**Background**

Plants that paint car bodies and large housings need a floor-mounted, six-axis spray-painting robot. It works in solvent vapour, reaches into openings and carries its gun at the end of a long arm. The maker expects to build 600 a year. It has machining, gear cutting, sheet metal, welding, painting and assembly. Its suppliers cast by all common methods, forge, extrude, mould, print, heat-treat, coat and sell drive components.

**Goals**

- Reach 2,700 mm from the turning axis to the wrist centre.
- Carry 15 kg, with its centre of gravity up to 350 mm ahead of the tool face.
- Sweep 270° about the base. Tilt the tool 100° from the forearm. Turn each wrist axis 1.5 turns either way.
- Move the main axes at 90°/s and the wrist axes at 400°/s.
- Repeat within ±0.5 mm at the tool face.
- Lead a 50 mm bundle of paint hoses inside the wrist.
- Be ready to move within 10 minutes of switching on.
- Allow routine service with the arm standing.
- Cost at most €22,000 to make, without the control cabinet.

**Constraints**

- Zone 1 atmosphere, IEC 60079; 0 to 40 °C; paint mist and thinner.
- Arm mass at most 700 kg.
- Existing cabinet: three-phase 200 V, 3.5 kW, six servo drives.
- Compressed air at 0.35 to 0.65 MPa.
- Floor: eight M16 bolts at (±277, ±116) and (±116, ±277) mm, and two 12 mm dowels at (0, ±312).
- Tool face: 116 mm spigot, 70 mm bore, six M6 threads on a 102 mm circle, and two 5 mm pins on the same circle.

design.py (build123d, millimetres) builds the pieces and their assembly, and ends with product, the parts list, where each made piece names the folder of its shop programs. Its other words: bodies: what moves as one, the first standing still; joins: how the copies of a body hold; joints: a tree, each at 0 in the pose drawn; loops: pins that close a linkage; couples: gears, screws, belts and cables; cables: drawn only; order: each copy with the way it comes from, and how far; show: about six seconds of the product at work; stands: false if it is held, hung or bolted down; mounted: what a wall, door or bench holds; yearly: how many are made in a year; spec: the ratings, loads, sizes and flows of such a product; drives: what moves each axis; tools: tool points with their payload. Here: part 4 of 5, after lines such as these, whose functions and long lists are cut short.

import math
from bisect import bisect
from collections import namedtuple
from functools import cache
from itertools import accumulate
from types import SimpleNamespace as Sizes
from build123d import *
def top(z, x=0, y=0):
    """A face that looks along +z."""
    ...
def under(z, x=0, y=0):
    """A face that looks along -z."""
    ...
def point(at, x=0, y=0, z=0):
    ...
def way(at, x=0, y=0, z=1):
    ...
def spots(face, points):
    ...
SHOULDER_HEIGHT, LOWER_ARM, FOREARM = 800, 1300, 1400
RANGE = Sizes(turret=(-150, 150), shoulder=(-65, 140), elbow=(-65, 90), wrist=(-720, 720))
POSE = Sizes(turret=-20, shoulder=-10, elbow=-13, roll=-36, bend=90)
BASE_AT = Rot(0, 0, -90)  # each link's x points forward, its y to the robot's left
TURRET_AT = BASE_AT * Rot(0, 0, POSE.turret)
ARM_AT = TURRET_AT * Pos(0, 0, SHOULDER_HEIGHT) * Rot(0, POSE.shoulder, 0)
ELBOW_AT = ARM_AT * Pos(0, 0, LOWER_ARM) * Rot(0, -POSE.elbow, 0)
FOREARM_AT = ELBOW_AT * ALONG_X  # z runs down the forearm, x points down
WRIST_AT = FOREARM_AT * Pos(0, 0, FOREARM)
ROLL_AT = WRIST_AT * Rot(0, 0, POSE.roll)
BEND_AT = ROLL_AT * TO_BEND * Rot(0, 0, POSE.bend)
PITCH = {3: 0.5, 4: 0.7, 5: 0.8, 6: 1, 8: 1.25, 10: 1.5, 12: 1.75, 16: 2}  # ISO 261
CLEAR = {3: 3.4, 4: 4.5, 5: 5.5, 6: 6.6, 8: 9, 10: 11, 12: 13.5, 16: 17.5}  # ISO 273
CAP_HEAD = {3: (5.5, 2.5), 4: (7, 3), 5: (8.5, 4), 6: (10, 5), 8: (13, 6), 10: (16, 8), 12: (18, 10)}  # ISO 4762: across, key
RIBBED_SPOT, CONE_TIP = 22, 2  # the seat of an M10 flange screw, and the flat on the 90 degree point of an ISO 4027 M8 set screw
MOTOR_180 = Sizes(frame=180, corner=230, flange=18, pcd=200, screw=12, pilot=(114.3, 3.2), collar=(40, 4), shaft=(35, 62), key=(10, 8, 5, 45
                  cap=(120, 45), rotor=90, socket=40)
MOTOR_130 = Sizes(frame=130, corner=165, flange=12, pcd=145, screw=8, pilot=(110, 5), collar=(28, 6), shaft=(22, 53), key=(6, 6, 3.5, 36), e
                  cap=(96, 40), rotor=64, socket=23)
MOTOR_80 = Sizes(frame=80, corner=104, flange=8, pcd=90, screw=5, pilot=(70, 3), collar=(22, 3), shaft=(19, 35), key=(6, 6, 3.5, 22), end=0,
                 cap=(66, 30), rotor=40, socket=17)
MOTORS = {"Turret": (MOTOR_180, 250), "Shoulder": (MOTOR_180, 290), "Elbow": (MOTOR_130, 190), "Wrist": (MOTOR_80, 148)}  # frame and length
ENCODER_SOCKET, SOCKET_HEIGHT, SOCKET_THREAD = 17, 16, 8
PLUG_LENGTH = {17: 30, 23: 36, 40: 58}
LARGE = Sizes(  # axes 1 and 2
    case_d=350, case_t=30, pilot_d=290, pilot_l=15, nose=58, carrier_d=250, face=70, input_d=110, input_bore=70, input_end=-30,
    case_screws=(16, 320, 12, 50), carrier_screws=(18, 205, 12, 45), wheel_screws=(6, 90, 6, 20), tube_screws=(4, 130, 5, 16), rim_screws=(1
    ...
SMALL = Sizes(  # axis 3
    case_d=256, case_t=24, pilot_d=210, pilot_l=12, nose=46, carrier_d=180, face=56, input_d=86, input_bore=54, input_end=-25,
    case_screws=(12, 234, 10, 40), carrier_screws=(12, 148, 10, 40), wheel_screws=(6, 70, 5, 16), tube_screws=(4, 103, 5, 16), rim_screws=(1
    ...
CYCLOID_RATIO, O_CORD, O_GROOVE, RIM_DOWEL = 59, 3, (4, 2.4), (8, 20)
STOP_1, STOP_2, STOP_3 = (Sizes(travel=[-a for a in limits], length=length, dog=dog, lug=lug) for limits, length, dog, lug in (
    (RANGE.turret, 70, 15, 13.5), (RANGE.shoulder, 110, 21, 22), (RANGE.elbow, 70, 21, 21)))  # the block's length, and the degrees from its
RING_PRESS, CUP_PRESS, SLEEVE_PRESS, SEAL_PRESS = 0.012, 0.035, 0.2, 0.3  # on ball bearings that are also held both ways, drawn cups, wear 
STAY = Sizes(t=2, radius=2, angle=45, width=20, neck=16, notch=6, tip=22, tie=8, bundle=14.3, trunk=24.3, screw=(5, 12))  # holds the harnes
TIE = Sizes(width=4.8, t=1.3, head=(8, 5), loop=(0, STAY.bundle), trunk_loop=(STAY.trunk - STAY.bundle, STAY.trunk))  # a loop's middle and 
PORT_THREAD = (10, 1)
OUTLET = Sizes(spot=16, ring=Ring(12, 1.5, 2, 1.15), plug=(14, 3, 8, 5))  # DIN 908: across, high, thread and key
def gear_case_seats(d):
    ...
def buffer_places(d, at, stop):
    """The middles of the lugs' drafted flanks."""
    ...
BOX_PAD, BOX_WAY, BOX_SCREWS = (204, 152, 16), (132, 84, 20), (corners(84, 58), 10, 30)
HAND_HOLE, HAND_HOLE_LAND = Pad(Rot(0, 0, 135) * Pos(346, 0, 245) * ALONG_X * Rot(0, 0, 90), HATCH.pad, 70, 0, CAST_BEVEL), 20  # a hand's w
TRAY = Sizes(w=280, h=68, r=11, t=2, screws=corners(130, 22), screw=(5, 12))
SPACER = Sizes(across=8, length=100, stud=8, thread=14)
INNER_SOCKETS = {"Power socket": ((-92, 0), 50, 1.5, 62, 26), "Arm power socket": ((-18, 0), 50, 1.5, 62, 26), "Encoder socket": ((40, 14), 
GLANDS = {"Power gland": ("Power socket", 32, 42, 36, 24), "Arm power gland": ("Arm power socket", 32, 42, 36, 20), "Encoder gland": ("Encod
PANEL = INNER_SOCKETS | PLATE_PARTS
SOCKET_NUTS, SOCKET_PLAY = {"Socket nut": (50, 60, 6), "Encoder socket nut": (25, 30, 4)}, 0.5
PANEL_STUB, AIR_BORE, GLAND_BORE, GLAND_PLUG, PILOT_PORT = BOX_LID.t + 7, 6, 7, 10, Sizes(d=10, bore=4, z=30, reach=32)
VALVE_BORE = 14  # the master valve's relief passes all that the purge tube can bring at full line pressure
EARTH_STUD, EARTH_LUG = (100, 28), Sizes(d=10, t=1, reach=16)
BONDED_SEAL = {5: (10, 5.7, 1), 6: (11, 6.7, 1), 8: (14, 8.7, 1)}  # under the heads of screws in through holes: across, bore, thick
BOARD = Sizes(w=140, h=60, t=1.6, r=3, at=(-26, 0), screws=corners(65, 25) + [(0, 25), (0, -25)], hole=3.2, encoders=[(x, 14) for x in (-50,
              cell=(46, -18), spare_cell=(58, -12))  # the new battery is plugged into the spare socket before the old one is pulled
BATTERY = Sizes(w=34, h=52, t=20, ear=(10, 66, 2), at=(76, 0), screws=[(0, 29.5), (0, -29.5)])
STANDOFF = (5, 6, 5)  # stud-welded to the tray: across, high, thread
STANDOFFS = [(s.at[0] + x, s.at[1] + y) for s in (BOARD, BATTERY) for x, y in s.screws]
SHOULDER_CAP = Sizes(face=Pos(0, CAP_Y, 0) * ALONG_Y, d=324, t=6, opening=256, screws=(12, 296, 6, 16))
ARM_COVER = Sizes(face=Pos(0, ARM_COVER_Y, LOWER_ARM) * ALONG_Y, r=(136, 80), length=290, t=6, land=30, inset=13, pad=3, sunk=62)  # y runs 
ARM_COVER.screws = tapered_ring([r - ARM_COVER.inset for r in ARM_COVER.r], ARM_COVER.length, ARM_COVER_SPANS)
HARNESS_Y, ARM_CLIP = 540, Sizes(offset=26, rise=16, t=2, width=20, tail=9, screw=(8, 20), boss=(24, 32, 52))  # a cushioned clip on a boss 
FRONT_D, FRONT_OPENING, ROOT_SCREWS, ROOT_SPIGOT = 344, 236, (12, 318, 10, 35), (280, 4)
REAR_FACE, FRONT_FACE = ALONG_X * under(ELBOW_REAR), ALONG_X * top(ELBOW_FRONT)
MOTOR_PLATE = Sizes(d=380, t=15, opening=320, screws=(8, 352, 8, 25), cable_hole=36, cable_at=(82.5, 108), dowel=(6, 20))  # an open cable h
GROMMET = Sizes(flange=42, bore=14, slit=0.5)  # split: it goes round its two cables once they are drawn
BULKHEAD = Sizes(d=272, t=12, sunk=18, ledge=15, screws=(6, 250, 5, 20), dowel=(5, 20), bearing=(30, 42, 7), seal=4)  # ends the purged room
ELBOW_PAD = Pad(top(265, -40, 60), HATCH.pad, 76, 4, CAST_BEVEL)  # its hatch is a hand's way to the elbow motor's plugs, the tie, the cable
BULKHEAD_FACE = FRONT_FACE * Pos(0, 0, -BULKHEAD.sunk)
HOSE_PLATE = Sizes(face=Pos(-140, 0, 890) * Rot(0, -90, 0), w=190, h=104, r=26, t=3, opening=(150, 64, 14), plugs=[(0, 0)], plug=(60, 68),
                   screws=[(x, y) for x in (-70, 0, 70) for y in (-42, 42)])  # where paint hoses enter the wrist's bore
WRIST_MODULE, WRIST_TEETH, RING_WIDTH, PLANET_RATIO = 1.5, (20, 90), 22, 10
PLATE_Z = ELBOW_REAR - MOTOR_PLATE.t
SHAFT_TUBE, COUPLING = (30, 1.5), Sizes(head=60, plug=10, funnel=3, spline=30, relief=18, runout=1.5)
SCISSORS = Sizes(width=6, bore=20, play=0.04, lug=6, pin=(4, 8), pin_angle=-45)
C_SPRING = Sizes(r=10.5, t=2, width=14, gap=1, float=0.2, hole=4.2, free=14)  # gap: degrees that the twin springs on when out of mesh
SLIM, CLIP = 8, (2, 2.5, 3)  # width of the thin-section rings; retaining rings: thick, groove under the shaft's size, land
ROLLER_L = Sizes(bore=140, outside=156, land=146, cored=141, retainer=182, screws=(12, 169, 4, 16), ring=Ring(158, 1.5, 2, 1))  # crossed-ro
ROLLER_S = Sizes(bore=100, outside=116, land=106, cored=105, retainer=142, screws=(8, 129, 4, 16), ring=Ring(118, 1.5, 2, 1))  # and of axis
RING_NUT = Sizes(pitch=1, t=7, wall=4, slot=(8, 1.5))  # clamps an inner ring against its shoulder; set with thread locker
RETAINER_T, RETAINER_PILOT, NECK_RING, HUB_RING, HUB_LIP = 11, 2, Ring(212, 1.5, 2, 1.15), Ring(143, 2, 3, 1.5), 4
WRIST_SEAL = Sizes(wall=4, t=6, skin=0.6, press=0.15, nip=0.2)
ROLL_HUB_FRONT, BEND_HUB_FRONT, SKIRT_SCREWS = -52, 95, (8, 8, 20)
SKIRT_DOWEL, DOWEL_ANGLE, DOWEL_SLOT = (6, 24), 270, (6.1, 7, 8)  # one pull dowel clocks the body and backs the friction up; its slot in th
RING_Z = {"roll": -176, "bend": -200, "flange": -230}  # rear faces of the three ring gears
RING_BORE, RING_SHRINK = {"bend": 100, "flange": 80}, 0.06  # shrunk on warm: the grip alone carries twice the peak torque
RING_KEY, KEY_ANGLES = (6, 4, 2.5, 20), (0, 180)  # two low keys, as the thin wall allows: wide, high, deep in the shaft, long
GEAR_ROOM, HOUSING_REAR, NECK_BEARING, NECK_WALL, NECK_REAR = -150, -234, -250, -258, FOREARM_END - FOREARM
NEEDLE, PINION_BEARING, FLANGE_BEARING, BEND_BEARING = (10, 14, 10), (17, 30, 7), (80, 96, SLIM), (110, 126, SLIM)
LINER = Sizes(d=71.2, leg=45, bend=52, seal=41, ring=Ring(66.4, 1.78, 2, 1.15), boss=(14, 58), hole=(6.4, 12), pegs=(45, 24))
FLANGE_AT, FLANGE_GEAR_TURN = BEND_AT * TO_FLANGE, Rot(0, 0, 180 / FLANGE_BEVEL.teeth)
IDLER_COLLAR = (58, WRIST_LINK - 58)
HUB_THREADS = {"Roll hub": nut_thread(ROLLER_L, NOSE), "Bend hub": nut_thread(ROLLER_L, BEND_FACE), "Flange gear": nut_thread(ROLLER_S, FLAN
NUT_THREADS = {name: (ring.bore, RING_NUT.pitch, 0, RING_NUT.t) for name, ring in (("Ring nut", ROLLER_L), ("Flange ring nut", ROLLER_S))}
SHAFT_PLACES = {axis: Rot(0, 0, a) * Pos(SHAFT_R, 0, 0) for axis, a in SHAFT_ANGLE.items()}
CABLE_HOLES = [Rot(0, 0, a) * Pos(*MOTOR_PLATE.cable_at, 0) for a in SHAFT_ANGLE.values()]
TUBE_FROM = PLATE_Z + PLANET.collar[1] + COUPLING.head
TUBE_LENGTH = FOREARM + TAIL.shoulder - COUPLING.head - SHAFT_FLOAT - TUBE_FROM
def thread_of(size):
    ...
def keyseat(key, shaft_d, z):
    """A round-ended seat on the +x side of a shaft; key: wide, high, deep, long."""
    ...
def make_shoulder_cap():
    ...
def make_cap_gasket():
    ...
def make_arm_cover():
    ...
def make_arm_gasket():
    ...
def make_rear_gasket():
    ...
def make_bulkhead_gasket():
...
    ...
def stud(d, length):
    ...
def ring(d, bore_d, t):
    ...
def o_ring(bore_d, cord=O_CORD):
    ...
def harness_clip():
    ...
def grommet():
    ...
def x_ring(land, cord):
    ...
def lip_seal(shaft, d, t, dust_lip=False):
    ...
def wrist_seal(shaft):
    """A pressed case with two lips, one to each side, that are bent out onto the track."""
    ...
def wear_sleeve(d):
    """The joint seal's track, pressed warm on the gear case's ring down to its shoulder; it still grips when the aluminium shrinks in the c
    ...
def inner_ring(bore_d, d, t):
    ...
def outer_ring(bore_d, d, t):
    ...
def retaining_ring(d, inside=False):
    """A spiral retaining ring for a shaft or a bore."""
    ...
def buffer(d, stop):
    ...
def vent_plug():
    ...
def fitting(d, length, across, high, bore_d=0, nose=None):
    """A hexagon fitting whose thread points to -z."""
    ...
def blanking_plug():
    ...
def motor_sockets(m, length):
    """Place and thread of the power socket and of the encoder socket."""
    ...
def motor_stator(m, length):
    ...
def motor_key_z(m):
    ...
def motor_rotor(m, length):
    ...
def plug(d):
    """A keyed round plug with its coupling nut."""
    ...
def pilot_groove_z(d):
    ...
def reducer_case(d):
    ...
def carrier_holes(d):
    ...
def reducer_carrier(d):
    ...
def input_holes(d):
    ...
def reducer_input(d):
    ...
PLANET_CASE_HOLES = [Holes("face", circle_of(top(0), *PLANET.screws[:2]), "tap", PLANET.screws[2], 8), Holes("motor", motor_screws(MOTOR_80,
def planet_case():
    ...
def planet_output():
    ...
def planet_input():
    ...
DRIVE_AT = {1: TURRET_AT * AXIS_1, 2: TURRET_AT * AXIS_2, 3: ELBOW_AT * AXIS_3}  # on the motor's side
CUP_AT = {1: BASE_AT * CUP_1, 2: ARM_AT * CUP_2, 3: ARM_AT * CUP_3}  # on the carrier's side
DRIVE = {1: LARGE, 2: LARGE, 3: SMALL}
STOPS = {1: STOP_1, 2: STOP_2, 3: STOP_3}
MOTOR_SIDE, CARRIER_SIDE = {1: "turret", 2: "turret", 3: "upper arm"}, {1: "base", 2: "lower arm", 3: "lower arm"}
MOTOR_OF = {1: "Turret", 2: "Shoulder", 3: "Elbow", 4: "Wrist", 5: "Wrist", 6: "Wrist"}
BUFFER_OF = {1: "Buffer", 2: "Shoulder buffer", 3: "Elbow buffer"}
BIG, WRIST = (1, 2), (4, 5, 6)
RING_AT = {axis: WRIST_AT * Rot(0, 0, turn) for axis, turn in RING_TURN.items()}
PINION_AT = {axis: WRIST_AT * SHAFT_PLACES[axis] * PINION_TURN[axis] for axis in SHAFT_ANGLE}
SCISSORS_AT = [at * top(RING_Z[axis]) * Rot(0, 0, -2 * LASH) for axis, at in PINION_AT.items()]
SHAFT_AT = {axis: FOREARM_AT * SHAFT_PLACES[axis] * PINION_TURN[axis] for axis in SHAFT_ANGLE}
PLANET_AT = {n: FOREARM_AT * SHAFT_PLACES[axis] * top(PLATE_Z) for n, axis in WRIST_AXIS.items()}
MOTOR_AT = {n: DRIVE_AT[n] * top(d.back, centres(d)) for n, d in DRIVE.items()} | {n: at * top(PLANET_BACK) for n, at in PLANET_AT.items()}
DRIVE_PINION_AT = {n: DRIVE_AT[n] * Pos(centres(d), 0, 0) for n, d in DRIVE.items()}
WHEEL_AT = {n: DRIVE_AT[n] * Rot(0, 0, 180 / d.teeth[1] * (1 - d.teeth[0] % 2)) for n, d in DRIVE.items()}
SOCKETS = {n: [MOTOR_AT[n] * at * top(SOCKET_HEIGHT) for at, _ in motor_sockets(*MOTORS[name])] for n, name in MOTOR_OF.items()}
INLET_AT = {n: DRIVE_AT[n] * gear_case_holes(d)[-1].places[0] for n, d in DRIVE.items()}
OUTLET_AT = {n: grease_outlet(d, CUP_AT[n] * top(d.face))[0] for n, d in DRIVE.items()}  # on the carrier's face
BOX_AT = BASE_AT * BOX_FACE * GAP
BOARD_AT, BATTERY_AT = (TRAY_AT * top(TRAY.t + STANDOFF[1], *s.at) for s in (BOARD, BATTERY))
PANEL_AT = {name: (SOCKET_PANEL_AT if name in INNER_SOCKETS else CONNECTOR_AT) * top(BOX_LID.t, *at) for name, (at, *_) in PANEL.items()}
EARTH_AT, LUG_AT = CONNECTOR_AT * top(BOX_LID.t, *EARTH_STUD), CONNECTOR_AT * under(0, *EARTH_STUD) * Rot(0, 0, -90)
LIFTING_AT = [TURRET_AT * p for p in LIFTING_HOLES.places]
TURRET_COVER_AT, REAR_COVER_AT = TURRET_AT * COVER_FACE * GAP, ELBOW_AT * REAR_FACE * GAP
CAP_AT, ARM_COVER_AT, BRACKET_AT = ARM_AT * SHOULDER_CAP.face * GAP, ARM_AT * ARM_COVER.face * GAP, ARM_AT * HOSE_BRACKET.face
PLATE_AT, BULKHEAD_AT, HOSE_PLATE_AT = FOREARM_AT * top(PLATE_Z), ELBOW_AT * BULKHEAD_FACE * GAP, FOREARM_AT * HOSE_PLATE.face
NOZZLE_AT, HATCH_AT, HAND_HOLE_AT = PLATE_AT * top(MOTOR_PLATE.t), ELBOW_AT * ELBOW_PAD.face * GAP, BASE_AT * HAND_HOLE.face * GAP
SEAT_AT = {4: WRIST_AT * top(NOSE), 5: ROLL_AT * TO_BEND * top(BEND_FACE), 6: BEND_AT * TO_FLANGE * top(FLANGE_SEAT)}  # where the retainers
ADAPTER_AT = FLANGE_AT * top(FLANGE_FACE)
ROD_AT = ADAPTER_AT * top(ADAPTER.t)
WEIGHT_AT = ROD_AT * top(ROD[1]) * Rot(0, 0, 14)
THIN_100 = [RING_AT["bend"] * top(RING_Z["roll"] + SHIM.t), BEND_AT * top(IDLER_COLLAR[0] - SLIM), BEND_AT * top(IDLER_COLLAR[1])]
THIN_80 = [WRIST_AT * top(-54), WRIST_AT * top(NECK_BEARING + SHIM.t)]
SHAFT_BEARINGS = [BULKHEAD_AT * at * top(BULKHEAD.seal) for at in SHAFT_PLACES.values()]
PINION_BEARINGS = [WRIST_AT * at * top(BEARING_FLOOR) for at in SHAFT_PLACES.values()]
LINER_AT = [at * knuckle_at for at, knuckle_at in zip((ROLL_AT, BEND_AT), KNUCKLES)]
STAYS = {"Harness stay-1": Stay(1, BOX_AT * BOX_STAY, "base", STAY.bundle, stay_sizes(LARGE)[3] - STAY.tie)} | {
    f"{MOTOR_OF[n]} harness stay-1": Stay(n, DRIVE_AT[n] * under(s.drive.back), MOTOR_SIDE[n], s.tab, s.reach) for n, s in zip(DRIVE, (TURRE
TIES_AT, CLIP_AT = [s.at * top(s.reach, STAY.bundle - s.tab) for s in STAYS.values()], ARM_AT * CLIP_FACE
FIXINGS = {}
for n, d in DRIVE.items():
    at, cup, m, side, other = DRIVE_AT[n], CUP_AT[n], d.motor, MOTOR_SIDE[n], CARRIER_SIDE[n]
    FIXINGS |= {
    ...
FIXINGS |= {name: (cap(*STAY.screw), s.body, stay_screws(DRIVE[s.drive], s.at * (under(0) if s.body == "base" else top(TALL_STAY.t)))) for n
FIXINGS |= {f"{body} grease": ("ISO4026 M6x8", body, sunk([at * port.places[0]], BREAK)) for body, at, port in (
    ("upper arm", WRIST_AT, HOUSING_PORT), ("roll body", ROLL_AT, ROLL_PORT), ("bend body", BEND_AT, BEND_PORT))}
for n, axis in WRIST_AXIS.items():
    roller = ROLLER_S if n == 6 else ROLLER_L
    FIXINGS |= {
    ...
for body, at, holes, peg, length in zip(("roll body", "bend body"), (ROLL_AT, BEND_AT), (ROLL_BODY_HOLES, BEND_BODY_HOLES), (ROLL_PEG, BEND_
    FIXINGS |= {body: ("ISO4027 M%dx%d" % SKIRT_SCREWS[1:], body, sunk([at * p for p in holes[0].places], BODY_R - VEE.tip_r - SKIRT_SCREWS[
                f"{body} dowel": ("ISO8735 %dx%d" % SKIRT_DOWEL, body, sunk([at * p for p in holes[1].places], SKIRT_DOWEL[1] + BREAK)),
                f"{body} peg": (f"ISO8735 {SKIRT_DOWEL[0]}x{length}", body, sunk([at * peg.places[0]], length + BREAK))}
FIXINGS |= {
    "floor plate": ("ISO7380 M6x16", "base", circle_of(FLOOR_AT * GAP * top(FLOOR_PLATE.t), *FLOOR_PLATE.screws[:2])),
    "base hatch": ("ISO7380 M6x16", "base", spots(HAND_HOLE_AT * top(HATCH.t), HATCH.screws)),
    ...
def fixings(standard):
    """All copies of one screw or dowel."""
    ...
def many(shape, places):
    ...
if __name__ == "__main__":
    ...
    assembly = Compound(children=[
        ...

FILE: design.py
        ARM_AT * make_lower_arm(),  # Lower arm-1
        ARM_AT * SHOULDER_CAP.face * make_cap_gasket(),  # Cap gasket-1
        CAP_AT * make_shoulder_cap(),  # Shoulder cap-1
        ARM_AT * ARM_COVER.face * make_arm_gasket(),  # Arm gasket-1
        ARM_COVER_AT * make_arm_cover(),  # Arm cover-1
        BRACKET_AT * make_hose_bracket(),  # Hose bracket-1
        CLIP_AT * harness_clip(),  # Harness clip-1

        DRIVE_AT[3] * make_elbow_gear_case(),  # Elbow gear case-1
        DRIVE_AT[3] * reducer_case(SMALL),  # Elbow reducer case-1
        CUP_AT[3] * reducer_carrier(SMALL),  # Elbow reducer carrier-1
        WHEEL_AT[3] * reducer_input(SMALL),  # Elbow reducer input-1
        WHEEL_AT[3] * make_elbow_centre_gear(),  # Elbow centre gear-1
        DRIVE_PINION_AT[3] * make_elbow_pinion(),  # Elbow pinion-1
        MOTOR_AT[3] * keyseat(MOTOR_130.key, MOTOR_130.shaft[0], motor_key_z(MOTOR_130)),  # Elbow pinion key-1
        DRIVE_PINION_AT[3] * top(SMALL.gear_top) * ring(SMALL.washer[0], CLEAR[MOTOR_130.end], SMALL.washer[1]),  # Elbow pinion washer-1
        DRIVE_PINION_AT[3] * top(SMALL.gear_top - SMALL.pinion_ring.depth / 2) * o_ring(*SMALL.pinion_ring[:2]),  # Elbow pinion O-ring-1
        DRIVE_PINION_AT[3] * top(SMALL.gear_top + SMALL.washer[1]) * ring(*BONDED_SEAL[MOTOR_130.end]),  # Elbow bonded seal-1
        DRIVE_AT[3] * gear_case_seats(SMALL)[2].face * FLIP * lip_seal(SMALL.collar[0], *SMALL.pinion_seal),  # Elbow pinion seal-1
        DRIVE_AT[3] * top(SMALL.back) * lip_seal(SMALL.tube[0], *SMALL.tube_seal),  # Elbow tube seal-1
        CUP_AT[3] * top(SMALL.skirt) * lip_seal(SMALL.track_d, *SMALL.lip_seal, dust_lip=True),  # Elbow joint seal-1
        DRIVE_AT[3] * wear_sleeve(SMALL),  # Elbow wear sleeve-1

        DRIVE_AT[3] * top(pilot_groove_z(SMALL)) * o_ring(SMALL.pilot_d - 5),  # Elbow reducer O-ring-1
        DRIVE_AT[3] * top(SMALL.rim + O_GROOVE[1] / 2) * o_ring(SMALL.spigot_d + 5),  # Elbow rim O-ring-1
        CUP_AT[3] * make_elbow_cable_tube(),  # Elbow cable tube-1
        CUP_AT[3] * make_elbow_tube_flange(),  # Elbow tube flange-1
        CUP_AT[3] * top(SMALL.face + SMALL.tube_ring.depth / 2) * o_ring(*SMALL.tube_ring[:2]),  # Elbow tube O-ring-1
        STAYS["Elbow harness stay-1"].at * make_elbow_harness_stay(),  # Elbow harness stay-1
        *many(buffer(SMALL, STOP_3), buffer_places(SMALL, CUP_AT[3], STOP_3)),  # Elbow buffer
        MOTOR_AT[3] * motor_stator(*MOTORS["Elbow"]),  # Elbow motor-1
        MOTOR_AT[3] * motor_rotor(*MOTORS["Elbow"]),  # Elbow rotor-1
        *many(fitting(PORT_THREAD[0], 6.5, 11, 3, nose=6.5), INLET_AT.values()),  # Grease nipple
        *many(vent_plug(), [OUTLET_AT[n] * top(d.web) for n, d in DRIVE.items()]),  # Vent plug
        *many(o_ring(*OUTLET.ring[:2]), [at * top(-OUTLET.ring.depth / 2) for at in OUTLET_AT.values()]),  # Outlet O-ring
        *many(plug(MOTOR_180.socket), [SOCKETS[n][0] for n in BIG]),  # Power plug
        SOCKETS[3][0] * plug(MOTOR_130.socket),  # Elbow power plug-1
        *many(plug(MOTOR_80.socket), [SOCKETS[n][0] for n in WRIST]),  # Wrist power plug
        *many(plug(ENCODER_SOCKET), [SOCKETS[n][1] for n in MOTOR_OF]),  # Encoder plug

        ELBOW_AT * make_elbow_housing(),  # Elbow housing-1
        ELBOW_AT * REAR_FACE * make_rear_gasket(),  # Rear gasket-1
        REAR_COVER_AT * make_rear_cover(),  # Rear cover-1
        *many(make_hatch_gasket(), [ELBOW_AT * ELBOW_PAD.face, BASE_AT * HAND_HOLE.face]),  # Hatch gasket
        *many(make_elbow_hatch(), [HATCH_AT, HAND_HOLE_AT]),  # Elbow hatch
        PLATE_AT * make_motor_plate(),  # Motor plate-1
        *many(grommet(), [PLATE_AT * at for at in CABLE_HOLES]),  # Grommet
        NOZZLE_AT * fitting(PORT_THREAD[0], 10, 15, 18, AIR_BORE),  # Purge nozzle-1
        *many(planet_case(), PLANET_AT.values()),  # Wrist reducer case
        *many(planet_output(), [at * top(PLATE_Z) for at in SHAFT_AT.values()]),  # Wrist reducer output
        *many(planet_input(), PLANET_AT.values()),  # Wrist reducer input
        *many(motor_stator(*MOTORS["Wrist"]), [MOTOR_AT[n] for n in WRIST]),  # Wrist motor
        *many(motor_rotor(*MOTORS["Wrist"]), [MOTOR_AT[n] for n in WRIST]),  # Wrist rotor
        *many(keyseat(MOTOR_80.key, MOTOR_80.shaft[0], motor_key_z(MOTOR_80)), [MOTOR_AT[n] for n in WRIST]),  # Wrist motor key
        *many(make_shaft_tube(), [at * top(TUBE_FROM) for at in SHAFT_AT.values()]),  # Shaft tube
        *many(make_coupling_lid(), [at * top(TUBE_FROM + COUPLING.plug) for at in SHAFT_AT.values()]),  # Coupling lid
        *many(make_shaft_coupling(), [at * end for at in SHAFT_AT.values() for end in (top(TUBE_FROM - COUPLING.head), under(TUBE_FROM + TUBE_LENGTH + COUPLING.head))]),  # Shaft coupling
        ELBOW_AT * BULKHEAD_FACE * make_bulkhead_gasket(),  # Bulkhead gasket-1
        BULKHEAD_AT * make_bulkhead(),  # Bulkhead-1
        *many(lip_seal(*BULKHEAD.bearing[:2], BULKHEAD.seal), [at * FLIP for at in SHAFT_BEARINGS]),  # Shaft seal
        *many(inner_ring(*BULKHEAD.bearing), SHAFT_BEARINGS),  # Shaft bearing inner
        *many(outer_ring(*BULKHEAD.bearing), SHAFT_BEARINGS),  # Shaft bearing outer
        FOREARM_AT * make_forearm(),  # Forearm-1
        HOSE_PLATE_AT * make_hose_plate(),  # Hose plate-1
        *many(blanking_plug(), spots(HOSE_PLATE_AT, HOSE_PLATE.plugs)),  # Blanking plug

        WRIST_AT * make_wrist_neck(),  # Wrist neck-1
        WRIST_AT * top(HOUSING_REAR - NECK_RING.depth / 2) * o_ring(*NECK_RING[:2]),  # Neck O-ring-1
        WRIST_AT * make_wrist_housing(),  # Wrist housing-1
        WRIST_AT * make_hose_sleeve(),  # Hose sleeve-1
        WRIST_AT * make_sleeve_flange(),  # Sleeve flange-1
        PINION_AT["roll"] * make_roll_pinion(),  # Roll pinion-1
        PINION_AT["bend"] * make_bend_pinion(),  # Bend pinion-1
        PINION_AT["flange"] * make_flange_pinion(),  # Flange pinion-1
        *many(make_scissors_gear(), SCISSORS_AT),  # Scissors gear
        *many(make_scissors_spring(), [at * top(-C_SPRING.float - C_SPRING.width / 2) for at in SCISSORS_AT]),  # Scissors spring
        *many(inner_ring(*PINION_BEARING), PINION_BEARINGS),  # Pinion bearing inner
        *many(outer_ring(*PINION_BEARING), PINION_BEARINGS),  # Pinion bearing outer
        *many(ring(NEEDLE[1] + CUP_PRESS, NEEDLE[0] + 0.03, NEEDLE[2]), [WRIST_AT * at * top(GEAR_ROOM) for at in SHAFT_PLACES.values()]),  # Needle bearing
        ROLL_AT * make_roll_hub(),  # Roll hub-1
        RING_AT["bend"] * make_bend_shaft(),  # Bend shaft-1
        RING_AT["flange"] * make_flange_shaft(),  # Flange shaft-1
        RING_AT["bend"] * top(RING_Z["bend"]) * make_bend_ring_gear(),  # Bend ring gear-1
        RING_AT["flange"] * top(RING_Z["flange"]) * make_flange_ring_gear(),  # Flange ring gear-1
        *many(keyseat(RING_KEY, 0, 0), [RING_AT[axis] * Rot(0, 0, a) * top(RING_Z[axis] + RING_WIDTH / 2, d / 2) for axis, d in RING_BORE.items() for a in KEY_ANGLES]),  # Ring gear key
        ROLL_AT * make_roll_body(),  # Roll body-1
        BEND_AT * make_bend_hub(),  # Bend hub-1
        BEND_AT * make_bevel_idler(),  # Bevel idler-1
        BEND_AT * make_bend_body(),  # Bend body-1
        FLANGE_AT * FLANGE_GEAR_TURN * make_flange_gear(),  # Flange gear-1
        FLANGE_AT * make_tool_flange(),  # Tool flange-1
        *many(make_knuckle_liner(), LINER_AT),  # Knuckle liner
        *many(x_ring(LINER.d - 2 * LINER.ring.depth, LINER.ring.cord), [at * leg * top(LINER.seal) for at in LINER_AT for leg in LINER_LEGS]),  # Liner X-ring
        *many(make_retainer(), [SEAT_AT[4], SEAT_AT[5]]),  # Retainer
        SEAT_AT[6] * make_flange_retainer(),  # Flange retainer-1
        *many(wrist_seal(ROLLER_L.land), [SEAT_AT[n] * top(RETAINER_T - WRIST_SEAL.t) for n in (4, 5)]),  # Wrist seal
        SEAT_AT[6] * top(RETAINER_T - WRIST_SEAL.t) * wrist_seal(ROLLER_S.land),  # Flange seal-1
        *many(o_ring(*ROLLER_L.ring[:2]), [SEAT_AT[n] * top(RETAINER_PILOT + ROLLER_L.ring.depth / 2) for n in (4, 5)]),  # Retainer O-ring
        SEAT_AT[6] * top(RETAINER_PILOT + ROLLER_S.ring.depth / 2) * o_ring(*ROLLER_S.ring[:2]),  # Flange O-ring-1
        *many(o_ring(*HUB_RING[:2]), [at * top(front - HUB_LIP - HUB_RING.width / 2) for at, front in ((ROLL_AT, ROLL_HUB_FRONT), (BEND_AT, BEND_HUB_FRONT))]),  # Hub O-ring
        *many(inner_ring(ROLLER_L.bore, ROLLER_L.outside, SLIM), [SEAT_AT[n] * top(-SLIM) for n in (4, 5)]),  # Roller ring inner
        *many(outer_ring(ROLLER_L.bore, ROLLER_L.outside, SLIM), [SEAT_AT[n] * top(-SLIM) for n in (4, 5)]),  # Roller ring outer
        SEAT_AT[6] * top(-SLIM) * inner_ring(ROLLER_S.bore, ROLLER_S.outside, SLIM),  # Flange roller ring inner-1
        SEAT_AT[6] * top(-SLIM) * outer_ring(ROLLER_S.bore, ROLLER_S.outside, SLIM),  # Flange roller ring outer-1
        WRIST_AT * top(ROLL_HUB_FRONT - SLIM) * inner_ring(*BEND_BEARING),  # Bearing 110 inner-1
        WRIST_AT * top(ROLL_HUB_FRONT - SLIM) * outer_ring(*BEND_BEARING),  # Bearing 110 outer-1
        *many(inner_ring(ROLLER_S.bore, ROLLER_S.outside, SLIM), THIN_100),  # Bearing 100 inner
        *many(outer_ring(ROLLER_S.bore, ROLLER_S.outside, SLIM), THIN_100),  # Bearing 100 outer
        *many(inner_ring(*FLANGE_BEARING), THIN_80),  # Bearing 80 inner
        *many(outer_ring(*FLANGE_BEARING), THIN_80),  # Bearing 80 outer
        *many(make_ring_nut(), [SEAT_AT[n] * top(-SLIM - RING_NUT.t) for n in (4, 5)]),  # Ring nut
        SEAT_AT[6] * top(-SLIM - RING_NUT.t) * make_flange_ring_nut(),  # Flange ring nut-1
        WRIST_AT * top(ROLL_HUB_FRONT) * make_shim_110(),  # Shim 110-1
        *many(make_shim_100(), [WRIST_AT * top(RING_Z["roll"]), SEAT_AT[6]]),  # Shim 100
        *many(make_shim_80(), [THIN_80[0] * top(SLIM), WRIST_AT * top(NECK_BEARING)]),  # Shim 80
        *many(retaining_ring(ROLLER_S.bore), [WRIST_AT * top(RING_Z["roll"] - CLIP[0]), WRIST_AT * top(RING_Z["bend"] - CLIP[0])]),  # Retaining ring 100
        *many(retaining_ring(RING_BORE["flange"]), [WRIST_AT * top(z) for z in (RING_Z["flange"] + RING_WIDTH, RING_Z["flange"] - CLIP[0], NECK_BEARING - CLIP[0])]),  # Retaining ring 80
        BEND_AT * top(IDLER_COLLAR[1] + SLIM) * retaining_ring(ROLLER_S.outside, True),  # Bore ring 116-1

        ADAPTER_AT * make_weight_adapter(),  # Weight adapter-1
        ROD_AT * make_weight_rod(),  # Weight rod-1
        WEIGHT_AT * top(30) * stud(12, 50),  # Weight stud-1
        WEIGHT_AT * make_test_weight(),  # Test weight-1

        *fixings("ISO8752 4x8"),  # Spring pin 4x8
        *fixings("ISO2338 5x12"),  # Dowel 5x12
        *fixings("ISO2338 5x20"),  # Dowel 5x20
        *fixings("ISO2338 6x20"),  # Dowel 6x20
        *fixings("ISO2338 8x20"),  # Dowel 8x20
        *fixings("ISO2338 10x24"),  # Dowel 10x24
        *fixings("ISO8735 6x24"),  # Pull dowel 6x24
        *fixings("ISO8735 6x45"),  # Pull dowel 6x45
        *fixings("ISO4026 M6x8"),  # Set screw M6x8
        *fixings("ISO4027 M8x20"),  # Cone screw M8x20
        *fixings("ISO4762 M4x16"),  # Screw M4x16
        *fixings("ISO4762 M5x12"),  # Screw M5x12
        *fixings("ISO4762 M5x16"),  # Screw M5x16
        *fixings("ISO4762 M5x20"),  # Screw M5x20
        *fixings("ISO4762 M6x20"),  # Screw M6x20
        *fixings("ISO4762 M6x25"),  # Screw M6x25
        *fixings("ISO4762 M6x35"),  # Screw M6x35
        *fixings("ISO4762 M8x20"),  # Screw M8x20
        *fixings("ISO4762 M8x25"),  # Screw M8x25
        *fixings("ISO4762 M8x30"),  # Screw M8x30
        *fixings("ISO4762 M10x40"),  # Screw M10x40
        *fixings("ISO4762 M12x30"),  # Screw M12x30
        *fixings("ISO4762 M12x40"),  # Screw M12x40
        *fixings("ISO4762 M12x50"),  # Screw M12x50
        *fixings("ISO7045 M3x5"),  # Pan screw M3x5
        *fixings("ISO7380 M5x10"),  # Button screw M5x10
        *fixings("ISO7380 M6x12"),  # Button screw M6x12
        *fixings("ISO7380 M6x16"),  # Button screw M6x16
        *fixings("ISO7380 M8x12"),  # Button screw M8x12
        *fixings("ISO7380 M8x20"),  # Button screw M8x20
        *fixings("RIBBED M10x30"),  # Flange screw M10x30
        *fixings("RIBBED M10x35"),  # Flange screw M10x35
        *fixings("RIBBED M10x40"),  # Flange screw M10x40
        *fixings("RIBBED M12x45"),  # Flange screw M12x45
    ])


# ================================================================== cables
# Supply rails, all from the controller's cabinet, which holds the breakers, the servo drives, the brake outputs and the two-channel stop circuit that cuts them.
# Motor, brake and encoder circuits enter by Ex glands and are plugged only inside the purged box.
# All leads that pass a joint are robot torsion cables rated +-360 degrees a metre for 5 million cycles: fine strands in ETFE, PTFE slip tape, spiral-wound screens and a PUR jacket:
#   motor power, 3 x 200 V from one drive an axis: by the power socket, axis 1 24 A (56 A peak) and axis 2 33 A (65 A) on 4 x 6 mm2;
#     by the arm power socket, axis 3 11 A (28 A) on 4 x 1.5 mm2 and axes 4 to 6 5.5 A (16 A) each on 4 x 1 mm2
#   brakes, 24 V, 1 A each on axes 1 and 2, 0.5 A on the others, one output an axis: a pair in each motor's power cable
#   encoders, 5 V 0.9 A in all, and a serial pair an axis, by the encoder socket and the encoder board: one screened cable to each encoder
#   encoder back-up, 3.6 V 0.2 mA, from the battery alone, by the encoder board's resistor and diode: the encoders watch it and report a low battery
#   pressure switch and the master valve's flow switch, 12 V 10 mA intrinsically safe, by the gland and their own socket: the first opens the stop circuit when the pressure falls
#   earth, from the power socket to its stud, and from there to the base box and to the lower arm; turret and upper arm take it from their motors' frames
#   purge air, 0.35 to 0.65 MPa at the air unit, which holds the arm at 0.025 to 0.04: a tube from the air inlet to the nozzle in the elbow housing, and back through castings and
#     cable tubes to the master valve. Before the drives get power the air unit's pilot line holds that valve open, until the flow switch has seen 250 l/min for 8 minutes: six volumes
WAY_Z = point(TIES_AT[0], TIE.trunk_loop[0]).Z
TRUNK = [("base", point(BASE_AT, -392, 0, WAY_Z)), ("base", point(BASE_AT, -285, 0, WAY_Z)), ("base", point(BASE_AT, -220, 0, 65)), ("base", point(BASE_AT, 0, 0, 65)),
         ("turret", point(TURRET_AT, 0, 0, SHOULDER_HEIGHT)), ("lower arm", point(ARM_AT, 0, HARNESS_Y, 0)), ("lower arm", point(ARM_AT, 0, HARNESS_Y, LOWER_ARM)), ("upper arm", point(ELBOW_AT, 0, 0, 0))]
TWIST = {body: getattr(POSE, axis) - sum(getattr(RANGE, axis)) / 2 for body, axis in (("turret", "turret"), ("lower arm", "shoulder"), ("upper arm", "elbow"))}
# Each motor's cables leave the harness beyond its tie: at a height in the turret, and at a distance from the forearm's axis in the elbow housing.
BRANCH = {"power 1": 810, "encoder 1": 824, "power 2": 795, "encoder 2": 785, "power 3": 62, "encoder 3": 70}
ELBOW_LOOP_Z = -15  # the elbow motor's cables turn back to their plugs well below axis 5's drive shaft
BOX_RUN = Sizes(back=80, low=65, gap=5, board=165, high=185, side=135)  # in the base box: depths behind and over the trays, the height of the gap between them, and the far end of a service loop
# Each cable's diameter, and its lane in the harness as (radius, angle). Where one leaves its lane it is drawn through its neighbours, which it pushes aside
LANES = {"purge": (8, 0, 0), "power 1": (11, 18.5, 45), "power 2": (11, 18.5, 315), "power 3": (8, 10, 180), "power 4": (7, 10, 270), "power 5": (7, 10, 0), "power 6": (7, 10, 90),
         "encoder 1": (5, 16, 135), "encoder 2": (5, 16, 225), "encoder 3": (5, 10, 135), "encoder 4": (5, 10, 225), "encoder 5": (5, 10, 315), "encoder 6": (5, 10, 45),
         "earth": (3, 12.6, 22.5)}


def lane(radius, angle):
    """The harness's corners, moved aside so that the cable keeps its lane round every bend, and turns with each joint that it passes."""
    ways = [(b - a).normalized() for (_, a), (_, b) in zip(TRUNK, TRUNK[1:])]
    aside = way(BASE_AT, 0, radius * math.cos(math.radians(angle)), radius * math.sin(math.radians(angle)))
    out = [(TRUNK[0][0], TRUNK[0][1] + aside)]
    for (body, corner), before, after in zip(TRUNK[1:], ways, ways[1:] + ways[-1:]):
        if body != out[-1][0]:
            aside = aside.rotate(Axis((0, 0, 0), before), TWIST[body])
        mitre = (before + after).normalized()
        out.append((body, corner + aside - before * (aside.dot(mitre) / before.dot(mitre))))
        aside -= (before + after) * (aside.dot(after) / (1 + before.dot(after)))
    return out


def cable(d, finish, path):
    """A cable along straight runs whose corners are rounded to four diameters where there is room."""
    entry = lambda body, p, v: [body, [round(c, 2) for c in p], [round(c, 4) for c in v.normalized()]]
    through = [entry(*path[0], path[1][1] - path[0][1])]
    for k in range(1, len(path) - 1):
        (_, a), (body, p), (_, b) = path[k - 1:k + 2]
        room = min((p - a).length * (0.95 if k == 1 else 0.48), (b - p).length * (0.95 if k == len(path) - 2 else 0.48))
        back = min(max(4 * d, 30) * math.tan(math.radians((p - a).get_angle(b - p)) / 2) + 4, room)
        through += [entry(body, p - (p - a).normalized() * back, p - a), entry(body, p + (b - p).normalized() * back, b - p)]
    return {"d": d, "finish": finish, "through": through + [entry(*path[-1], path[-1][1] - path[-2][1])]}


def along(at, p, **new):
    """A point with some of its coordinates, as seen in a frame, replaced."""
    local = (at.inverse() * Pos(p)).position
    return point(at, new.get("x", local.X), new.get("y", local.Y), new.get("z", local.Z))


def motor_cable(kind, n):
    d, *place = LANES[f"{kind} {n}"]
    run, socket = lane(*place), SOCKETS[n][kind == "encoder"]
    long = PLUG_LENGTH[motor_sockets(*MOTORS[MOTOR_OF[n]])[kind == "encoder"][1]]
    end, out = (point(socket, z=long - SOCKET_THREAD + more) for more in (0, 4 * d + 6))
    if kind == "power":
        start = inner_end("Power socket" if n in BIG else "Arm power socket") + (run[0][1] - TRUNK[0][1]) * (0.65 if n in BIG else 1)
        head = [start, along(BOX_AT, start, z=BOX_RUN.back)]
    else:
        start = point(BOARD_AT, *BOARD.encoders[n - 1], BOARD.t)
        head = [start, along(BOX_AT, start, z=BOX_RUN.board), *(along(BOX_AT, start, y=BOX_RUN.gap, z=z) for z in (BOX_RUN.board, BOX_RUN.back))]
    if n in BIG:
        level, body = BRANCH[f"{kind} {n}"], "turret"
        rise = along(TURRET_AT, run[3][1], z=level)
        run, tail = run[:4], [rise, along(TURRET_AT, out, z=level), out, end]
    elif n == 3:
        body, y = "upper arm", BRANCH[f"{kind} {n}"]
        run, tail = run[:7], [along(ELBOW_AT, run[7][1], y=y), along(ELBOW_AT, out, y=y, z=ELBOW_LOOP_Z), along(ELBOW_AT, out, z=ELBOW_LOOP_Z), out, end]
    else:
        body, hole = "upper arm", point(PLATE_AT * CABLE_HOLES[n - 4], 2.6 if kind == "power" else -3.6)
        turn = along(ELBOW_AT, run[7][1], y={4: 10, 5: 10, 6: 60}[n])
        run, tail = run[:7], [turn, along(ELBOW_AT, hole, x=-120), along(ELBOW_AT, hole, x=-250), along(ELBOW_AT, out, x=-300), out, end]
    return cable(d, "orange rubber" if kind == "power" else "green rubber", [("base", p) for p in head] + run + [(body, p) for p in tail])


def box_lead(d, finish, *points):
    """A lead between two parts in the base box."""
    return cable(d, finish, [("base", p) for p in points])


def over(start, end, z):
    """The corners of a lead that is looped to a depth in the base box."""
    return start, along(BOX_AT, start, z=z), along(BOX_AT, end, z=z), end


def inner_end(name, x=0, y=0):
    return point(PANEL_AT[name], x, y, -PANEL_STUB)


def switch_lead(name, aside, x, y):
    """From a switch outside the box, in through the gland, to the back of the safe circuit's socket."""
    start, out = (point(PANEL_AT[name], aside + x, 0, PANEL[name][4] + more) for more in (0, 18))
    gland, socket = inner_end("Cable gland", x, y), inner_end("Safe circuit socket", -x, y)
    outside = along(BOX_AT, gland, z=(BOX_AT.inverse() * Pos(out)).position.Z)
    return box_lead(2, "blue rubber", start, out, outside, *over(gland, socket, BOX_RUN.high + 5 - x)[1:])


LUG_END = point(LUG_AT, -EARTH_LUG.reach, 0, 2.6)


def earth_loop(y):
    """From the stud along the gap between the trays and back. With this slack, and the air tube's, the connector plate draws back 200 along the supply cables."""
    s = BOX_RUN
    return [LUG_END, along(BOX_AT, LUG_END, z=s.high), along(BOX_AT, LUG_END, y=y, z=s.high), point(BOX_AT, -s.side, y, s.high), point(BOX_AT, -s.side, y, s.low)]


def earth_cable():
    """From the stud, along the harness, to the screw of the clip in the lower arm."""
    d, *place = LANES["earth"]
    run, end = lane(*place), point(CLIP_AT, 0, CAP_HEAD[ARM_CLIP.screw[0]][0] / 2, ARM_CLIP.t + d)
    return cable(d, "yellow rubber", [("base", p) for p in earth_loop(-9)] + run[:6] + [("lower arm", p) for p in (along(CLIP_AT, run[6][1], y=100), along(CLIP_AT, end, y=40), end)])


def earth_lead(d, y, end):
    return box_lead(d, "yellow rubber", *earth_loop(y), along(BOX_AT, end, z=BOX_RUN.low), end)


def purge_tube():
    s, start, run = BOX_RUN, inner_end("Air inlet"), lane(0, 0)
    loop = [start, along(BOX_AT, start, z=s.board), along(BOX_AT, start, x=s.side, z=s.board), *(point(BOX_AT, s.side, s.gap, z) for z in (s.board, s.low)), along(BOX_AT, run[0][1], z=s.low)]
    return cable(LANES["purge"][0], "blue nylon", [("base", p) for p in loop] + run[1:] + [("upper arm", point(NOZZLE_AT, z=18))])


def encoder_trunk():
    """From the back of the encoder socket, up between the trays, to the board."""
    s, start, end = BOX_RUN, inner_end("Encoder socket"), point(BOARD_AT, *BOARD.trunk, BOARD.t)
    return box_lead(8, "green rubber", start, along(BOX_AT, start, z=s.low), *(along(BOX_AT, end, y=s.gap, z=z) for z in (s.low, s.high)), along(BOX_AT, end, z=s.high), end)


CABLES = [motor_cable(kind, n) for n in MOTOR_OF for kind in ("power", "encoder")] + [
    earth_cable(), earth_lead(3, -13, point(FIXINGS["Harness stay-1"][2][0], z=STAY.screw[0])), earth_lead(4, -17, inner_end("Power socket", -10)), purge_tube(), encoder_trunk(),
    *[box_lead(1.5, finish, *over(point(BATTERY_AT, 0, 10 + y, BATTERY.t), point(BOARD_AT * Pos(0, y, 0), *BOARD.cell, BOARD.t), BOX_RUN.board)) for finish, y in (("red rubber", 1), ("black rubber", -1))],
    *[switch_lead(name, aside, x, y) for name, aside, y in (("Pressure switch", 0, 1.4), ("Master valve", -12, -1.4)) for x in (-1.4, 1.4)]]


# ================================================================== the product
def copies(name, *numbers):
    return [f"{name}-{n}" for n in numbers]


def fixing_name(standard):
    kind, size = standard.split()
    return {"ISO2338": "Dowel", "ISO8735": "Pull dowel", "ISO8752": "Spring pin", "ISO4762": "Screw", "ISO7380": "Button screw", "ISO7045": "Pan screw", "ISO4026": "Set screw", "ISO4027": "Cone screw", "RIBBED": "Flange screw"}[kind] + " " + size


def fixed(key):
    """The names of one set of screws or dowels."""
    standard, _, places = FIXINGS[key]
    before = sum(len(p) for k, (s, _, p) in list(FIXINGS.items())[:list(FIXINGS).index(key)] if s == standard)
    return copies(fixing_name(standard), *range(before + 1, before + len(places) + 1))


def of(n, *names):
    """The copies of these pieces in main drive n."""
    return [f"{name}-{n}" if n in BIG else f"Elbow {name[0].lower()}{name[1:]}-1" for name in names]


def pinion_screw_seal(n):
    return f"Bonded seal-{len(LIFTING_AT) + n}" if n in BIG else "Elbow bonded seal-1"


def buffers(n):
    return copies(BUFFER_OF[n], 1, 2)


def motor(n):
    return [f"{MOTOR_OF[n]} {part}-{n - 3 if n in WRIST else 1}" for part in ("motor", "rotor")]


def plugs(n):
    return [of(n, "Power plug")[0] if n in DRIVE else f"Wrist power plug-{n - 3}", f"Encoder plug-{n}"]

def rings(name, n):
    return [f"{name} inner-{n}", f"{name} outer-{n}"]


def thread(d, pitch, a, b, male=False):
    return {"male": male, "d": d, "pitch": pitch, "from": [round(c, 3) for c in a], "to": [round(c, 3) for c in b]}


def tapped(rows):
    return [thread(*thread_of(h.size), at.position, point(at, z=-h.depth)) for h in rows if h.kind.startswith("tap") for at in h.places]


def made(name, material, finish):
    return {name: {"folder": name.lower().replace(" ", "_"), "material": material, "finish": finish}}


def bought(name, what, finish="steel", material="steel", **more):
    return {name: {"bought": what, "finish": finish, "material": material, **more}}


def bearing(name, what):
    return bought(f"{name} inner", what) | bought(f"{name} outer", what)


BLUE, SILVER, GREY = "#0b45ad paint", "#aaa6a8 paint", "#8a889c paint"
# The foundry delivers its aluminium in T6
IRON, CAST_ALU, ALU, GEAR_STEEL, STEEL, STAINLESS = "ductile iron", "aluminium A356", "aluminium 6061-T6", "case-hardening steel 16MnCr5", "mild steel S235", "stainless steel 304"
PIECES = {}
for names, material, finish in (
        (("Base", "Turret"), IRON, BLUE),
        (("Base box", "Turret cover", "Gear case", "Elbow gear case", "Lower arm", "Elbow housing", "Rear cover", "Forearm"), CAST_ALU, BLUE),
        (("Roll body", "Bend body"), CAST_ALU, "aluminium"),
        (("Shoulder cap", "Arm cover", "Elbow hatch"), "aluminium 5052-H32", BLUE),
        (("Floor plate", "Battery cover", "Connector plate"), STEEL, BLUE),
        (("Hose bracket", "Hose plate", "Harness stay", "Turret harness stay", "Elbow harness stay", "Board tray", "Socket panel", "Tool flange", "Weight rod"), STAINLESS, "stainless steel"),
        (("Wrist housing", "Wrist neck"), ALU, SILVER),
        (("Motor plate", "Bulkhead", "Retainer", "Flange retainer", "Hose sleeve", "Sleeve flange", "Weight adapter"), ALU, "aluminium"),
        (("Test weight",), ALU, GREY),
        (("Pinion", "Elbow pinion", "Centre gear", "Elbow centre gear", "Roll pinion", "Bend pinion", "Flange pinion", "Bend ring gear", "Flange ring gear",
          "Roll hub", "Scissors gear", "Shaft coupling"), GEAR_STEEL, "steel"),
        (("Bend shaft", "Flange shaft", "Bend hub", "Bevel idler", "Flange gear"), "wear steel 450 HB", "steel"),
        (("Scissors spring", "Shim 110", "Shim 100", "Shim 80"), "spring steel", "steel"),
        (("Ring nut", "Flange ring nut", "Cable tube", "Elbow cable tube"), "steel C45", "steel"),
        (("Knuckle liner",), "PA12", "white plastic"),
        (("Tube flange", "Elbow tube flange", "Shaft tube", "Coupling lid"), "structural steel S355", "steel"),
        (("Floor gasket", "Box gasket", "Box cover gasket", "Turret gasket", "Cap gasket", "Arm gasket", "Rear gasket", "Hatch gasket", "Bulkhead gasket"), "rubber NBR", "black rubber"),
        (("Encoder board",), "FR4", "green plastic"),
        (("Shoulder harness stay",), STAINLESS, "stainless steel")):
    for name in names:
        PIECES |= made(name, material, finish)
PIECES |= {fixing_name(standard): {"bought": standard} for standard, *_ in FIXINGS.values()}
for length in LINER.pegs:
    PIECES |= bought(f"Pull dowel {SKIRT_DOWEL[0]}x{length}", f"hardened dowel pin with extraction thread, ISO 8735 {SKIRT_DOWEL[0]}x{length}")
for name, (d, pitch, start, end) in (HUB_THREADS | NUT_THREADS).items():
    PIECES[name]["threads"] = [thread(d, pitch, (0, 0, start), (0, 0, end), name in HUB_THREADS)]
for size, length in sorted({screws[2:] for d in (LARGE, SMALL) for screws in (d.carrier_screws, d.rim_screws)} | {ROOT_SCREWS[2:], BOX_SCREWS[1:]}):
    PIECES |= bought(f"Flange screw M{size}x{length}", f"socket screw M{size}x{length} with ribbed locking flange, class 10.9", "blackened steel",
                     threads=[thread(size, PITCH[size], (0, 0, 0), (0, 0, -length), True)])
PIECES |= bought("Cone screw M%dx%d" % SKIRT_SCREWS[1:], "set screw with cone point M%dx%d, ISO 4027, 45H, zinc flake" % SKIRT_SCREWS[1:],
                 threads=[thread(SKIRT_SCREWS[1], PITCH[SKIRT_SCREWS[1]], (0, 0, 0), (0, 0, (SKIRT_SCREWS[1] - CONE_TIP) / 2 - SKIRT_SCREWS[2]), True)])
PIECES |= bought("Spring pin %dx%d" % SCISSORS.pin, "slotted spring pin ISO 8752 %dx%d" % SCISSORS.pin, "blackened steel", "spring steel")
PIECES |= bought("Spacer", f"hexagon spacer M{TRAY.screw[0]}x{SPACER.length}, male and female", "zinc steel",
                 threads=[thread(TRAY.screw[0], PITCH[TRAY.screw[0]], (0, 0, a), (0, 0, a - length), not a) for a, length in ((0, SPACER.stud), (SPACER.length, SPACER.thread))])
for name, land in (("Wrist seal", ROLLER_L.land), ("Flange seal", ROLLER_S.land)):
    PIECES |= bought(name, f"rotary shaft seal {land}x{land + 2 * WRIST_SEAL.wall}x{WRIST_SEAL.t} PTFE, two opposed lips in a stainless case", "grey plastic", "PTFE", flexible=True)
for n, name in BUFFER_OF.items():
    PIECES |= bought(name, "urethane bumper block %dx%dx%d, 70 Shore D, on a moulded-in steel foot for two M%d" % (*DRIVE[n].buffer, STOPS[n].length, DRIVE[n].buffer_screw[0]), "black rubber", "TPU")
for name, seal in (("Outlet", OUTLET.ring), ("Tube", LARGE.tube_ring), ("Elbow tube", SMALL.tube_ring), ("Neck", NECK_RING), ("Retainer", ROLLER_L.ring), ("Flange", ROLLER_S.ring), ("Hub", HUB_RING),
                   ("Pinion", LARGE.pinion_ring), ("Elbow pinion", SMALL.pinion_ring)):
    PIECES[f"{name} O-ring"] = {"bought": f"ORING {seal.bore}x{seal.cord}"}
for name, rating, stator_g, rotor_g in (("Turret", "2.9 kW 18.6 Nm", 13500, 5500), ("Shoulder", "4.4 kW 28.4 Nm", 16500, 7000), ("Elbow", "1.3 kW 8.34 Nm", 6700, 2200), ("Wrist", "1 kW 3.18 Nm", 2800, 750)):
    m, length = MOTORS[name]
    what = f"AC servo motor 200 V {rating}, {m.frame} frame, with 24 V brake and absolute encoder"
    sockets = [thread(d, 1, point(at, z=SOCKET_HEIGHT - SOCKET_THREAD), point(at, z=SOCKET_HEIGHT), True) for at, d in motor_sockets(m, length)]
    PIECES |= bought(f"{name} motor", what, "black paint", grams=stator_g, threads=sockets)
    PIECES |= bought(f"{name} rotor", what, grams=rotor_g, threads=[thread(m.end, PITCH[m.end], (0, 0, m.shaft[1]), (0, 0, m.shaft[1] - 2.5 * m.end))] if m.end else [])
for n, rating, grams in ((1, 3900, (19500, 26000, 4500)), (3, 1100, (8200, 10500, 2300))):
    d, label = DRIVE[n], lambda name: of(n, name)[0].rpartition("-")[0]
    what = f"hollow-shaft cycloidal reducer {CYCLOID_RATIO}:1, {d.case_d} mm, {rating} Nm, with angular-contact main bearings and a grease port in its carrier"
    for part, g, holes in zip(("case", "carrier", "input"), grams, ([], carrier_holes(d), input_holes(d))):
        PIECES |= bought(label(f"Reducer {part}"), what, "blackened steel" if part == "case" else "steel", grams=g, threads=tapped(holes))
    for name, sizes, more in (("Pinion seal", (d.collar[0], *d.pinion_seal), ""), ("Tube seal", (d.tube[0], *d.tube_seal), ""), ("Joint seal", (d.track_d, *d.lip_seal), ", with dust lip, packed with grease")):
        PIECES |= bought(label(name), "rotary shaft seal %dx%dx%d FKM" % sizes + more, "brown rubber", "rubber FKM")
    PIECES |= bought(label("Wear sleeve"), f"shaft wear sleeve {d.case_d}x{d.track_d}, hard-chromed and plunge-ground", "chrome")
    PIECES |= {label("Reducer O-ring"): {"bought": f"ORING {d.pilot_d - 5}x{O_CORD}"}, label("Rim O-ring"): {"bought": f"ORING {d.spigot_d + 5}x{O_CORD}"}}
    PIECES |= bought(label("Pinion key"), "parallel key DIN 6885 %dx%dx%d" % (*d.motor.key[:2], d.motor.key[3]))
    PIECES |= bought(label("Pinion washer"), f"shaft end washer {d.washer[0]}x{d.washer[1]} for M{d.motor.end}")
for part, g, holes in (("case", 1400, PLANET_CASE_HOLES), ("output", 450, []), ("input", 200, [])):
    PIECES |= bought(f"Wrist reducer {part}", f"planetary reducer {PLANET_RATIO}:1, size 70, 40 Nm, 3 arcmin, splined shaft JIS D 2001 16x30x0.5", grams=g, threads=tapped(holes))
for name, what, finish, g in (("Power socket", "round rear-mounted panel socket M50, 8 poles 80 A and 4 poles 13 A, 600 V, keyed", "nickel", 300),
                              ("Arm power socket", "round rear-mounted panel socket M50, 4 poles 46 A and 20 poles 23 A, 600 V, keyed otherwise", "nickel", 290),
                              ("Encoder socket", "round rear-mounted panel socket M25, 20 poles, keyed", "nickel", 80), ("Safe circuit socket", "round panel socket M16, 4 poles, intrinsically safe", "blue plastic", 30),
                              ("Air inlet", "push-in bulkhead fitting M16 for 8 mm tube", "brass", 45), ("Cable gland", "cable gland M16 with an insert for four 2 mm leads", "nickel", 25),
                              *((name, f"cable gland M{d}, Ex e IIC, IP68, with strain relief for a {cord} mm cable and a transport plug", "nickel", 4 * d) for name, (_, d, _, _, cord) in GLANDS.items()),
                              ("Master valve", f"purge outlet valve M20, bore {VALVE_BORE}, opened by pilot air, with flow switch 250 l/min 12 V 10 mA, relief at 0.05 MPa and silencer", "aluminium", 280),
                              ("Pressure switch", "pressure switch M10, 0.02 MPa, 12 V 10 mA", "brass", 70)):
    end = PANEL[name][4] if name in INNER_SOCKETS else -PANEL_STUB
    PIECES |= bought(name, what + ", sealed under its shoulder", finish, "brass", grams=g, threads=[thread(*PANEL[name][1:3], (0, 0, 0), (0, 0, end), True)])
for name, (d, _, high) in SOCKET_NUTS.items():
    PIECES |= bought(name, f"lock nut DIN 46319 M{d}x1.5", "nickel", "brass", threads=[thread(d, 1.5, (0, 0, 0), (0, 0, high))])
for name, what, d in (("Power plug", "motor plug M40, 6 poles 75 A, keyed", MOTOR_180.socket), ("Elbow power plug", "motor plug M23, 6 poles 28 A, keyed", MOTOR_130.socket),
                      ("Wrist power plug", "motor plug M17, 6 poles 20 A, keyed", MOTOR_80.socket), ("Encoder plug", "encoder plug M17, 6 poles, keyed", ENCODER_SOCKET)):
    PIECES |= bought(name, what, "nickel", "zinc", grams=3 * d, threads=[thread(d, 1, (0, 0, -SOCKET_THREAD), (0, 0, 0))])
for name, what, length in (("Grease nipple", "flush grease nipple DIN 3405 A M10x1", 6.5), ("Vent plug", "socket screw plug DIN 908 M10x1, with a sealing face", OUTLET.plug[2]), ("Purge nozzle", "push-in fitting M10x1 for 8 mm tube", 10)):
    PIECES |= bought(name, what, "brass", "brass", threads=[thread(*PORT_THREAD, (0, 0, 0), (0, 0, -length), True)])
for name, what in (("Retaining ring 100", "shaft 100"), ("Retaining ring 80", "shaft 80"), ("Bore ring 116", "bore 116")):
    PIECES |= bought(name, f"spiral retaining clip for {what}", "blackened steel", "spring steel", flexible=True)
PIECES |= (bearing("Shaft bearing", "ball bearing 6806-2RS C3 30x42x7") | bearing("Pinion bearing", "ball bearing 6903-2RS C3 17x30x7")
           | bearing("Roller ring", "crossed roller bearing 140x156x8") | bearing("Flange roller ring", "crossed roller bearing 100x116x8")
           | bearing("Bearing 110", "thin-section ball bearing 110x126x8") | bearing("Bearing 100", "thin-section ball bearing 100x116x8") | bearing("Bearing 80", "thin-section ball bearing 80x96x8, 2RS")
           | bought("Needle bearing", "drawn cup needle bearing HK1010")
           | bought("Liner X-ring", "X-ring 66.4x1.78 FKM", "black rubber", "rubber FKM") | bought("Harness clip", "cushioned P-clip DIN 3016 28x20", "black rubber", grams=28)
           | bought("Wrist motor key", "parallel key DIN 6885 6x6x22") | bought("Ring gear key", "parallel key DIN 6885-3 6x4x20")
           | bought("Blanking plug", f"blanking grommet for a {HOSE_PLATE.plug[0]} hole", "black rubber", "rubber NBR")
           | bought("Battery", "lithium battery pack 3.6 V 5.2 Ah, primary, fused, in a case with ears, two leads and plug", "black plastic", "ABS", grams=55)
           | bought("Grommet", f"split cable grommet {GROMMET.bore} for a {MOTOR_PLATE.cable_hole} hole in a {MOTOR_PLATE.t} wall", "black rubber", "rubber NBR")
           | bought("Shaft seal", "rotary shaft seal 30x42x4 FKM", "brown rubber", "rubber FKM")
           | bought("Bonded seal", "bonded sealing washer M8") | bought("Elbow bonded seal", "bonded sealing washer M6") | bought("Earth stud seal", "bonded sealing washer M5") | bought("Earth lug", "ring terminal M5, 10 mm2", "tin", "copper")
           | bought("Cable tie", "cable tie 4.8x160", "black plastic", "PA6", flexible=True) | bought("Long cable tie", "cable tie 4.8x200", "black plastic", "PA6", flexible=True)
           | bought("Turret cable tie", "cable tie 4.8x250", "black plastic", "PA6", flexible=True)
           | bought("Standoff", "weld stud with internal thread ISO 13918 IT M3x6, A2", "stainless steel", STAINLESS, threads=[thread(3, PITCH[3], (0, 0, STANDOFF[1]), (0, 0, STANDOFF[1] - STANDOFF[2]))])
           | {"Nut M5": {"bought": "ISO4032 M5"}, "Weight stud": {"bought": "ROD M12x50"}})

BODIES = {
    "base": ["Base-1"],
    "turret": ["Turret-1", "Turret gasket-1", "Turret cover-1", *copies("Bonded seal", 1, 2, 3, 4)],
    "lower arm": ["Lower arm-1", "Cap gasket-1", "Shoulder cap-1", "Arm gasket-1", "Arm cover-1", "Hose bracket-1", "Harness clip-1"],
    "upper arm": ["Elbow housing-1", "Rear gasket-1", "Rear cover-1", "Motor plate-1", "Purge nozzle-1", "Bulkhead gasket-1", "Bulkhead-1", "Forearm-1", "Hose plate-1", "Blanking plug-1",
                  "Hatch gasket-1", "Elbow hatch-1", "Wrist neck-1", "Neck O-ring-1", "Retainer O-ring-1", "Wrist housing-1", "Hose sleeve-1", "Sleeve flange-1", "Retainer-1", "Wrist seal-1", "Roller ring outer-1", "Bearing 80 outer-2"],
    "roll body": ["Roll hub-1", "Roll body-1", "Roller ring inner-1", "Ring nut-1", "Bearing 110 outer-1", "Bearing 100 outer-1", "Retainer-2", "Wrist seal-2", "Roller ring outer-2",
                  "Hub O-ring-1", "Retainer O-ring-2", "Knuckle liner-1", *copies("Liner X-ring", 1, 2)],
    "bend body": ["Bend hub-1", "Bend body-1", "Roller ring inner-2", "Ring nut-2", *copies("Bearing 100 outer", 2, 3), "Bore ring 116-1", "Flange retainer-1", "Flange seal-1",
                  "Flange roller ring outer-1", "Hub O-ring-2", "Flange O-ring-1", "Knuckle liner-2", *copies("Liner X-ring", 3, 4)],
    "flange": ["Flange gear-1", "Tool flange-1", "Flange roller ring inner-1", "Flange ring nut-1", "Shim 100-2", "Weight adapter-1", "Weight rod-1", "Weight stud-1", "Test weight-1"],
    "idler": ["Bevel idler-1", *copies("Bearing 100 inner", 2, 3)],
    "bend shaft": ["Bend shaft-1", "Bearing 110 inner-1", "Bearing 100 inner-1", *copies("Retaining ring 100", 1, 2), *copies("Ring gear key", 1, 2), "Bearing 80 outer-1", "Shim 110-1", "Shim 100-1"],
    "flange shaft": ["Flange shaft-1", *copies("Bearing 80 inner", 1, 2), *copies("Retaining ring 80", 1, 2, 3), *copies("Ring gear key", 3, 4), *copies("Shim 80", 1, 2)],
    "bend ring": ["Bend ring gear-1"], "flange ring": ["Flange ring gear-1"]}
JOINS = [[name, "Board tray-1", "weld"] for name in copies("Standoff", *range(1, len(STANDOFFS) + 1))]
JOINS += [["Blanking plug-1", "Hose plate-1", "snap"], ["Hose sleeve-1", "Sleeve flange-1", "weld"]]
RETAINERS = {4: ("Retainer-1", "Wrist seal-1", "Retainer O-ring-1"), 5: ("Retainer-2", "Wrist seal-2", "Retainer O-ring-2"), 6: ("Flange retainer-1", "Flange seal-1", "Flange O-ring-1")}
JOINS += [[seal, name, "press"] for name, seal, _ in RETAINERS.values()]
TIES = ["Long cable tie-1", "Turret cable tie-1", *copies("Cable tie", 1, 2)]
for tie, (name, stay) in zip(TIES, STAYS.items()):
    BODIES[stay.body] += [name, tie]
    JOINS += [[tie, name, "tie"]]
for n in DRIVE:
    link = "Base-1" if n == 1 else "Lower arm-1"
    BODIES[MOTOR_SIDE[n]] += [*of(n, "Gear case", "Reducer case", "Pinion seal", "Tube seal", "Reducer O-ring", "Rim O-ring", "Wear sleeve"), motor(n)[0], *plugs(n), f"Grease nipple-{n}"]
    BODIES[CARRIER_SIDE[n]] += of(n, "Reducer carrier", "Joint seal", "Cable tube", "Tube flange", "Tube O-ring") + buffers(n) + [f"Outlet O-ring-{n}", f"Vent plug-{n}"]
    BODIES[f"input {n}"] = of(n, "Reducer input", "Centre gear")
    BODIES[f"rotor {n}"] = [motor(n)[1], *of(n, "Pinion", "Pinion key", "Pinion washer", "Pinion O-ring"), pinion_screw_seal(n)]
    JOINS += [[*of(n, name, "Gear case"), "press"] for name in ("Pinion seal", "Tube seal", "Wear sleeve")] + [[*of(n, "Joint seal"), link, "press"], [*of(n, "Cable tube", "Tube flange"), "press"]]
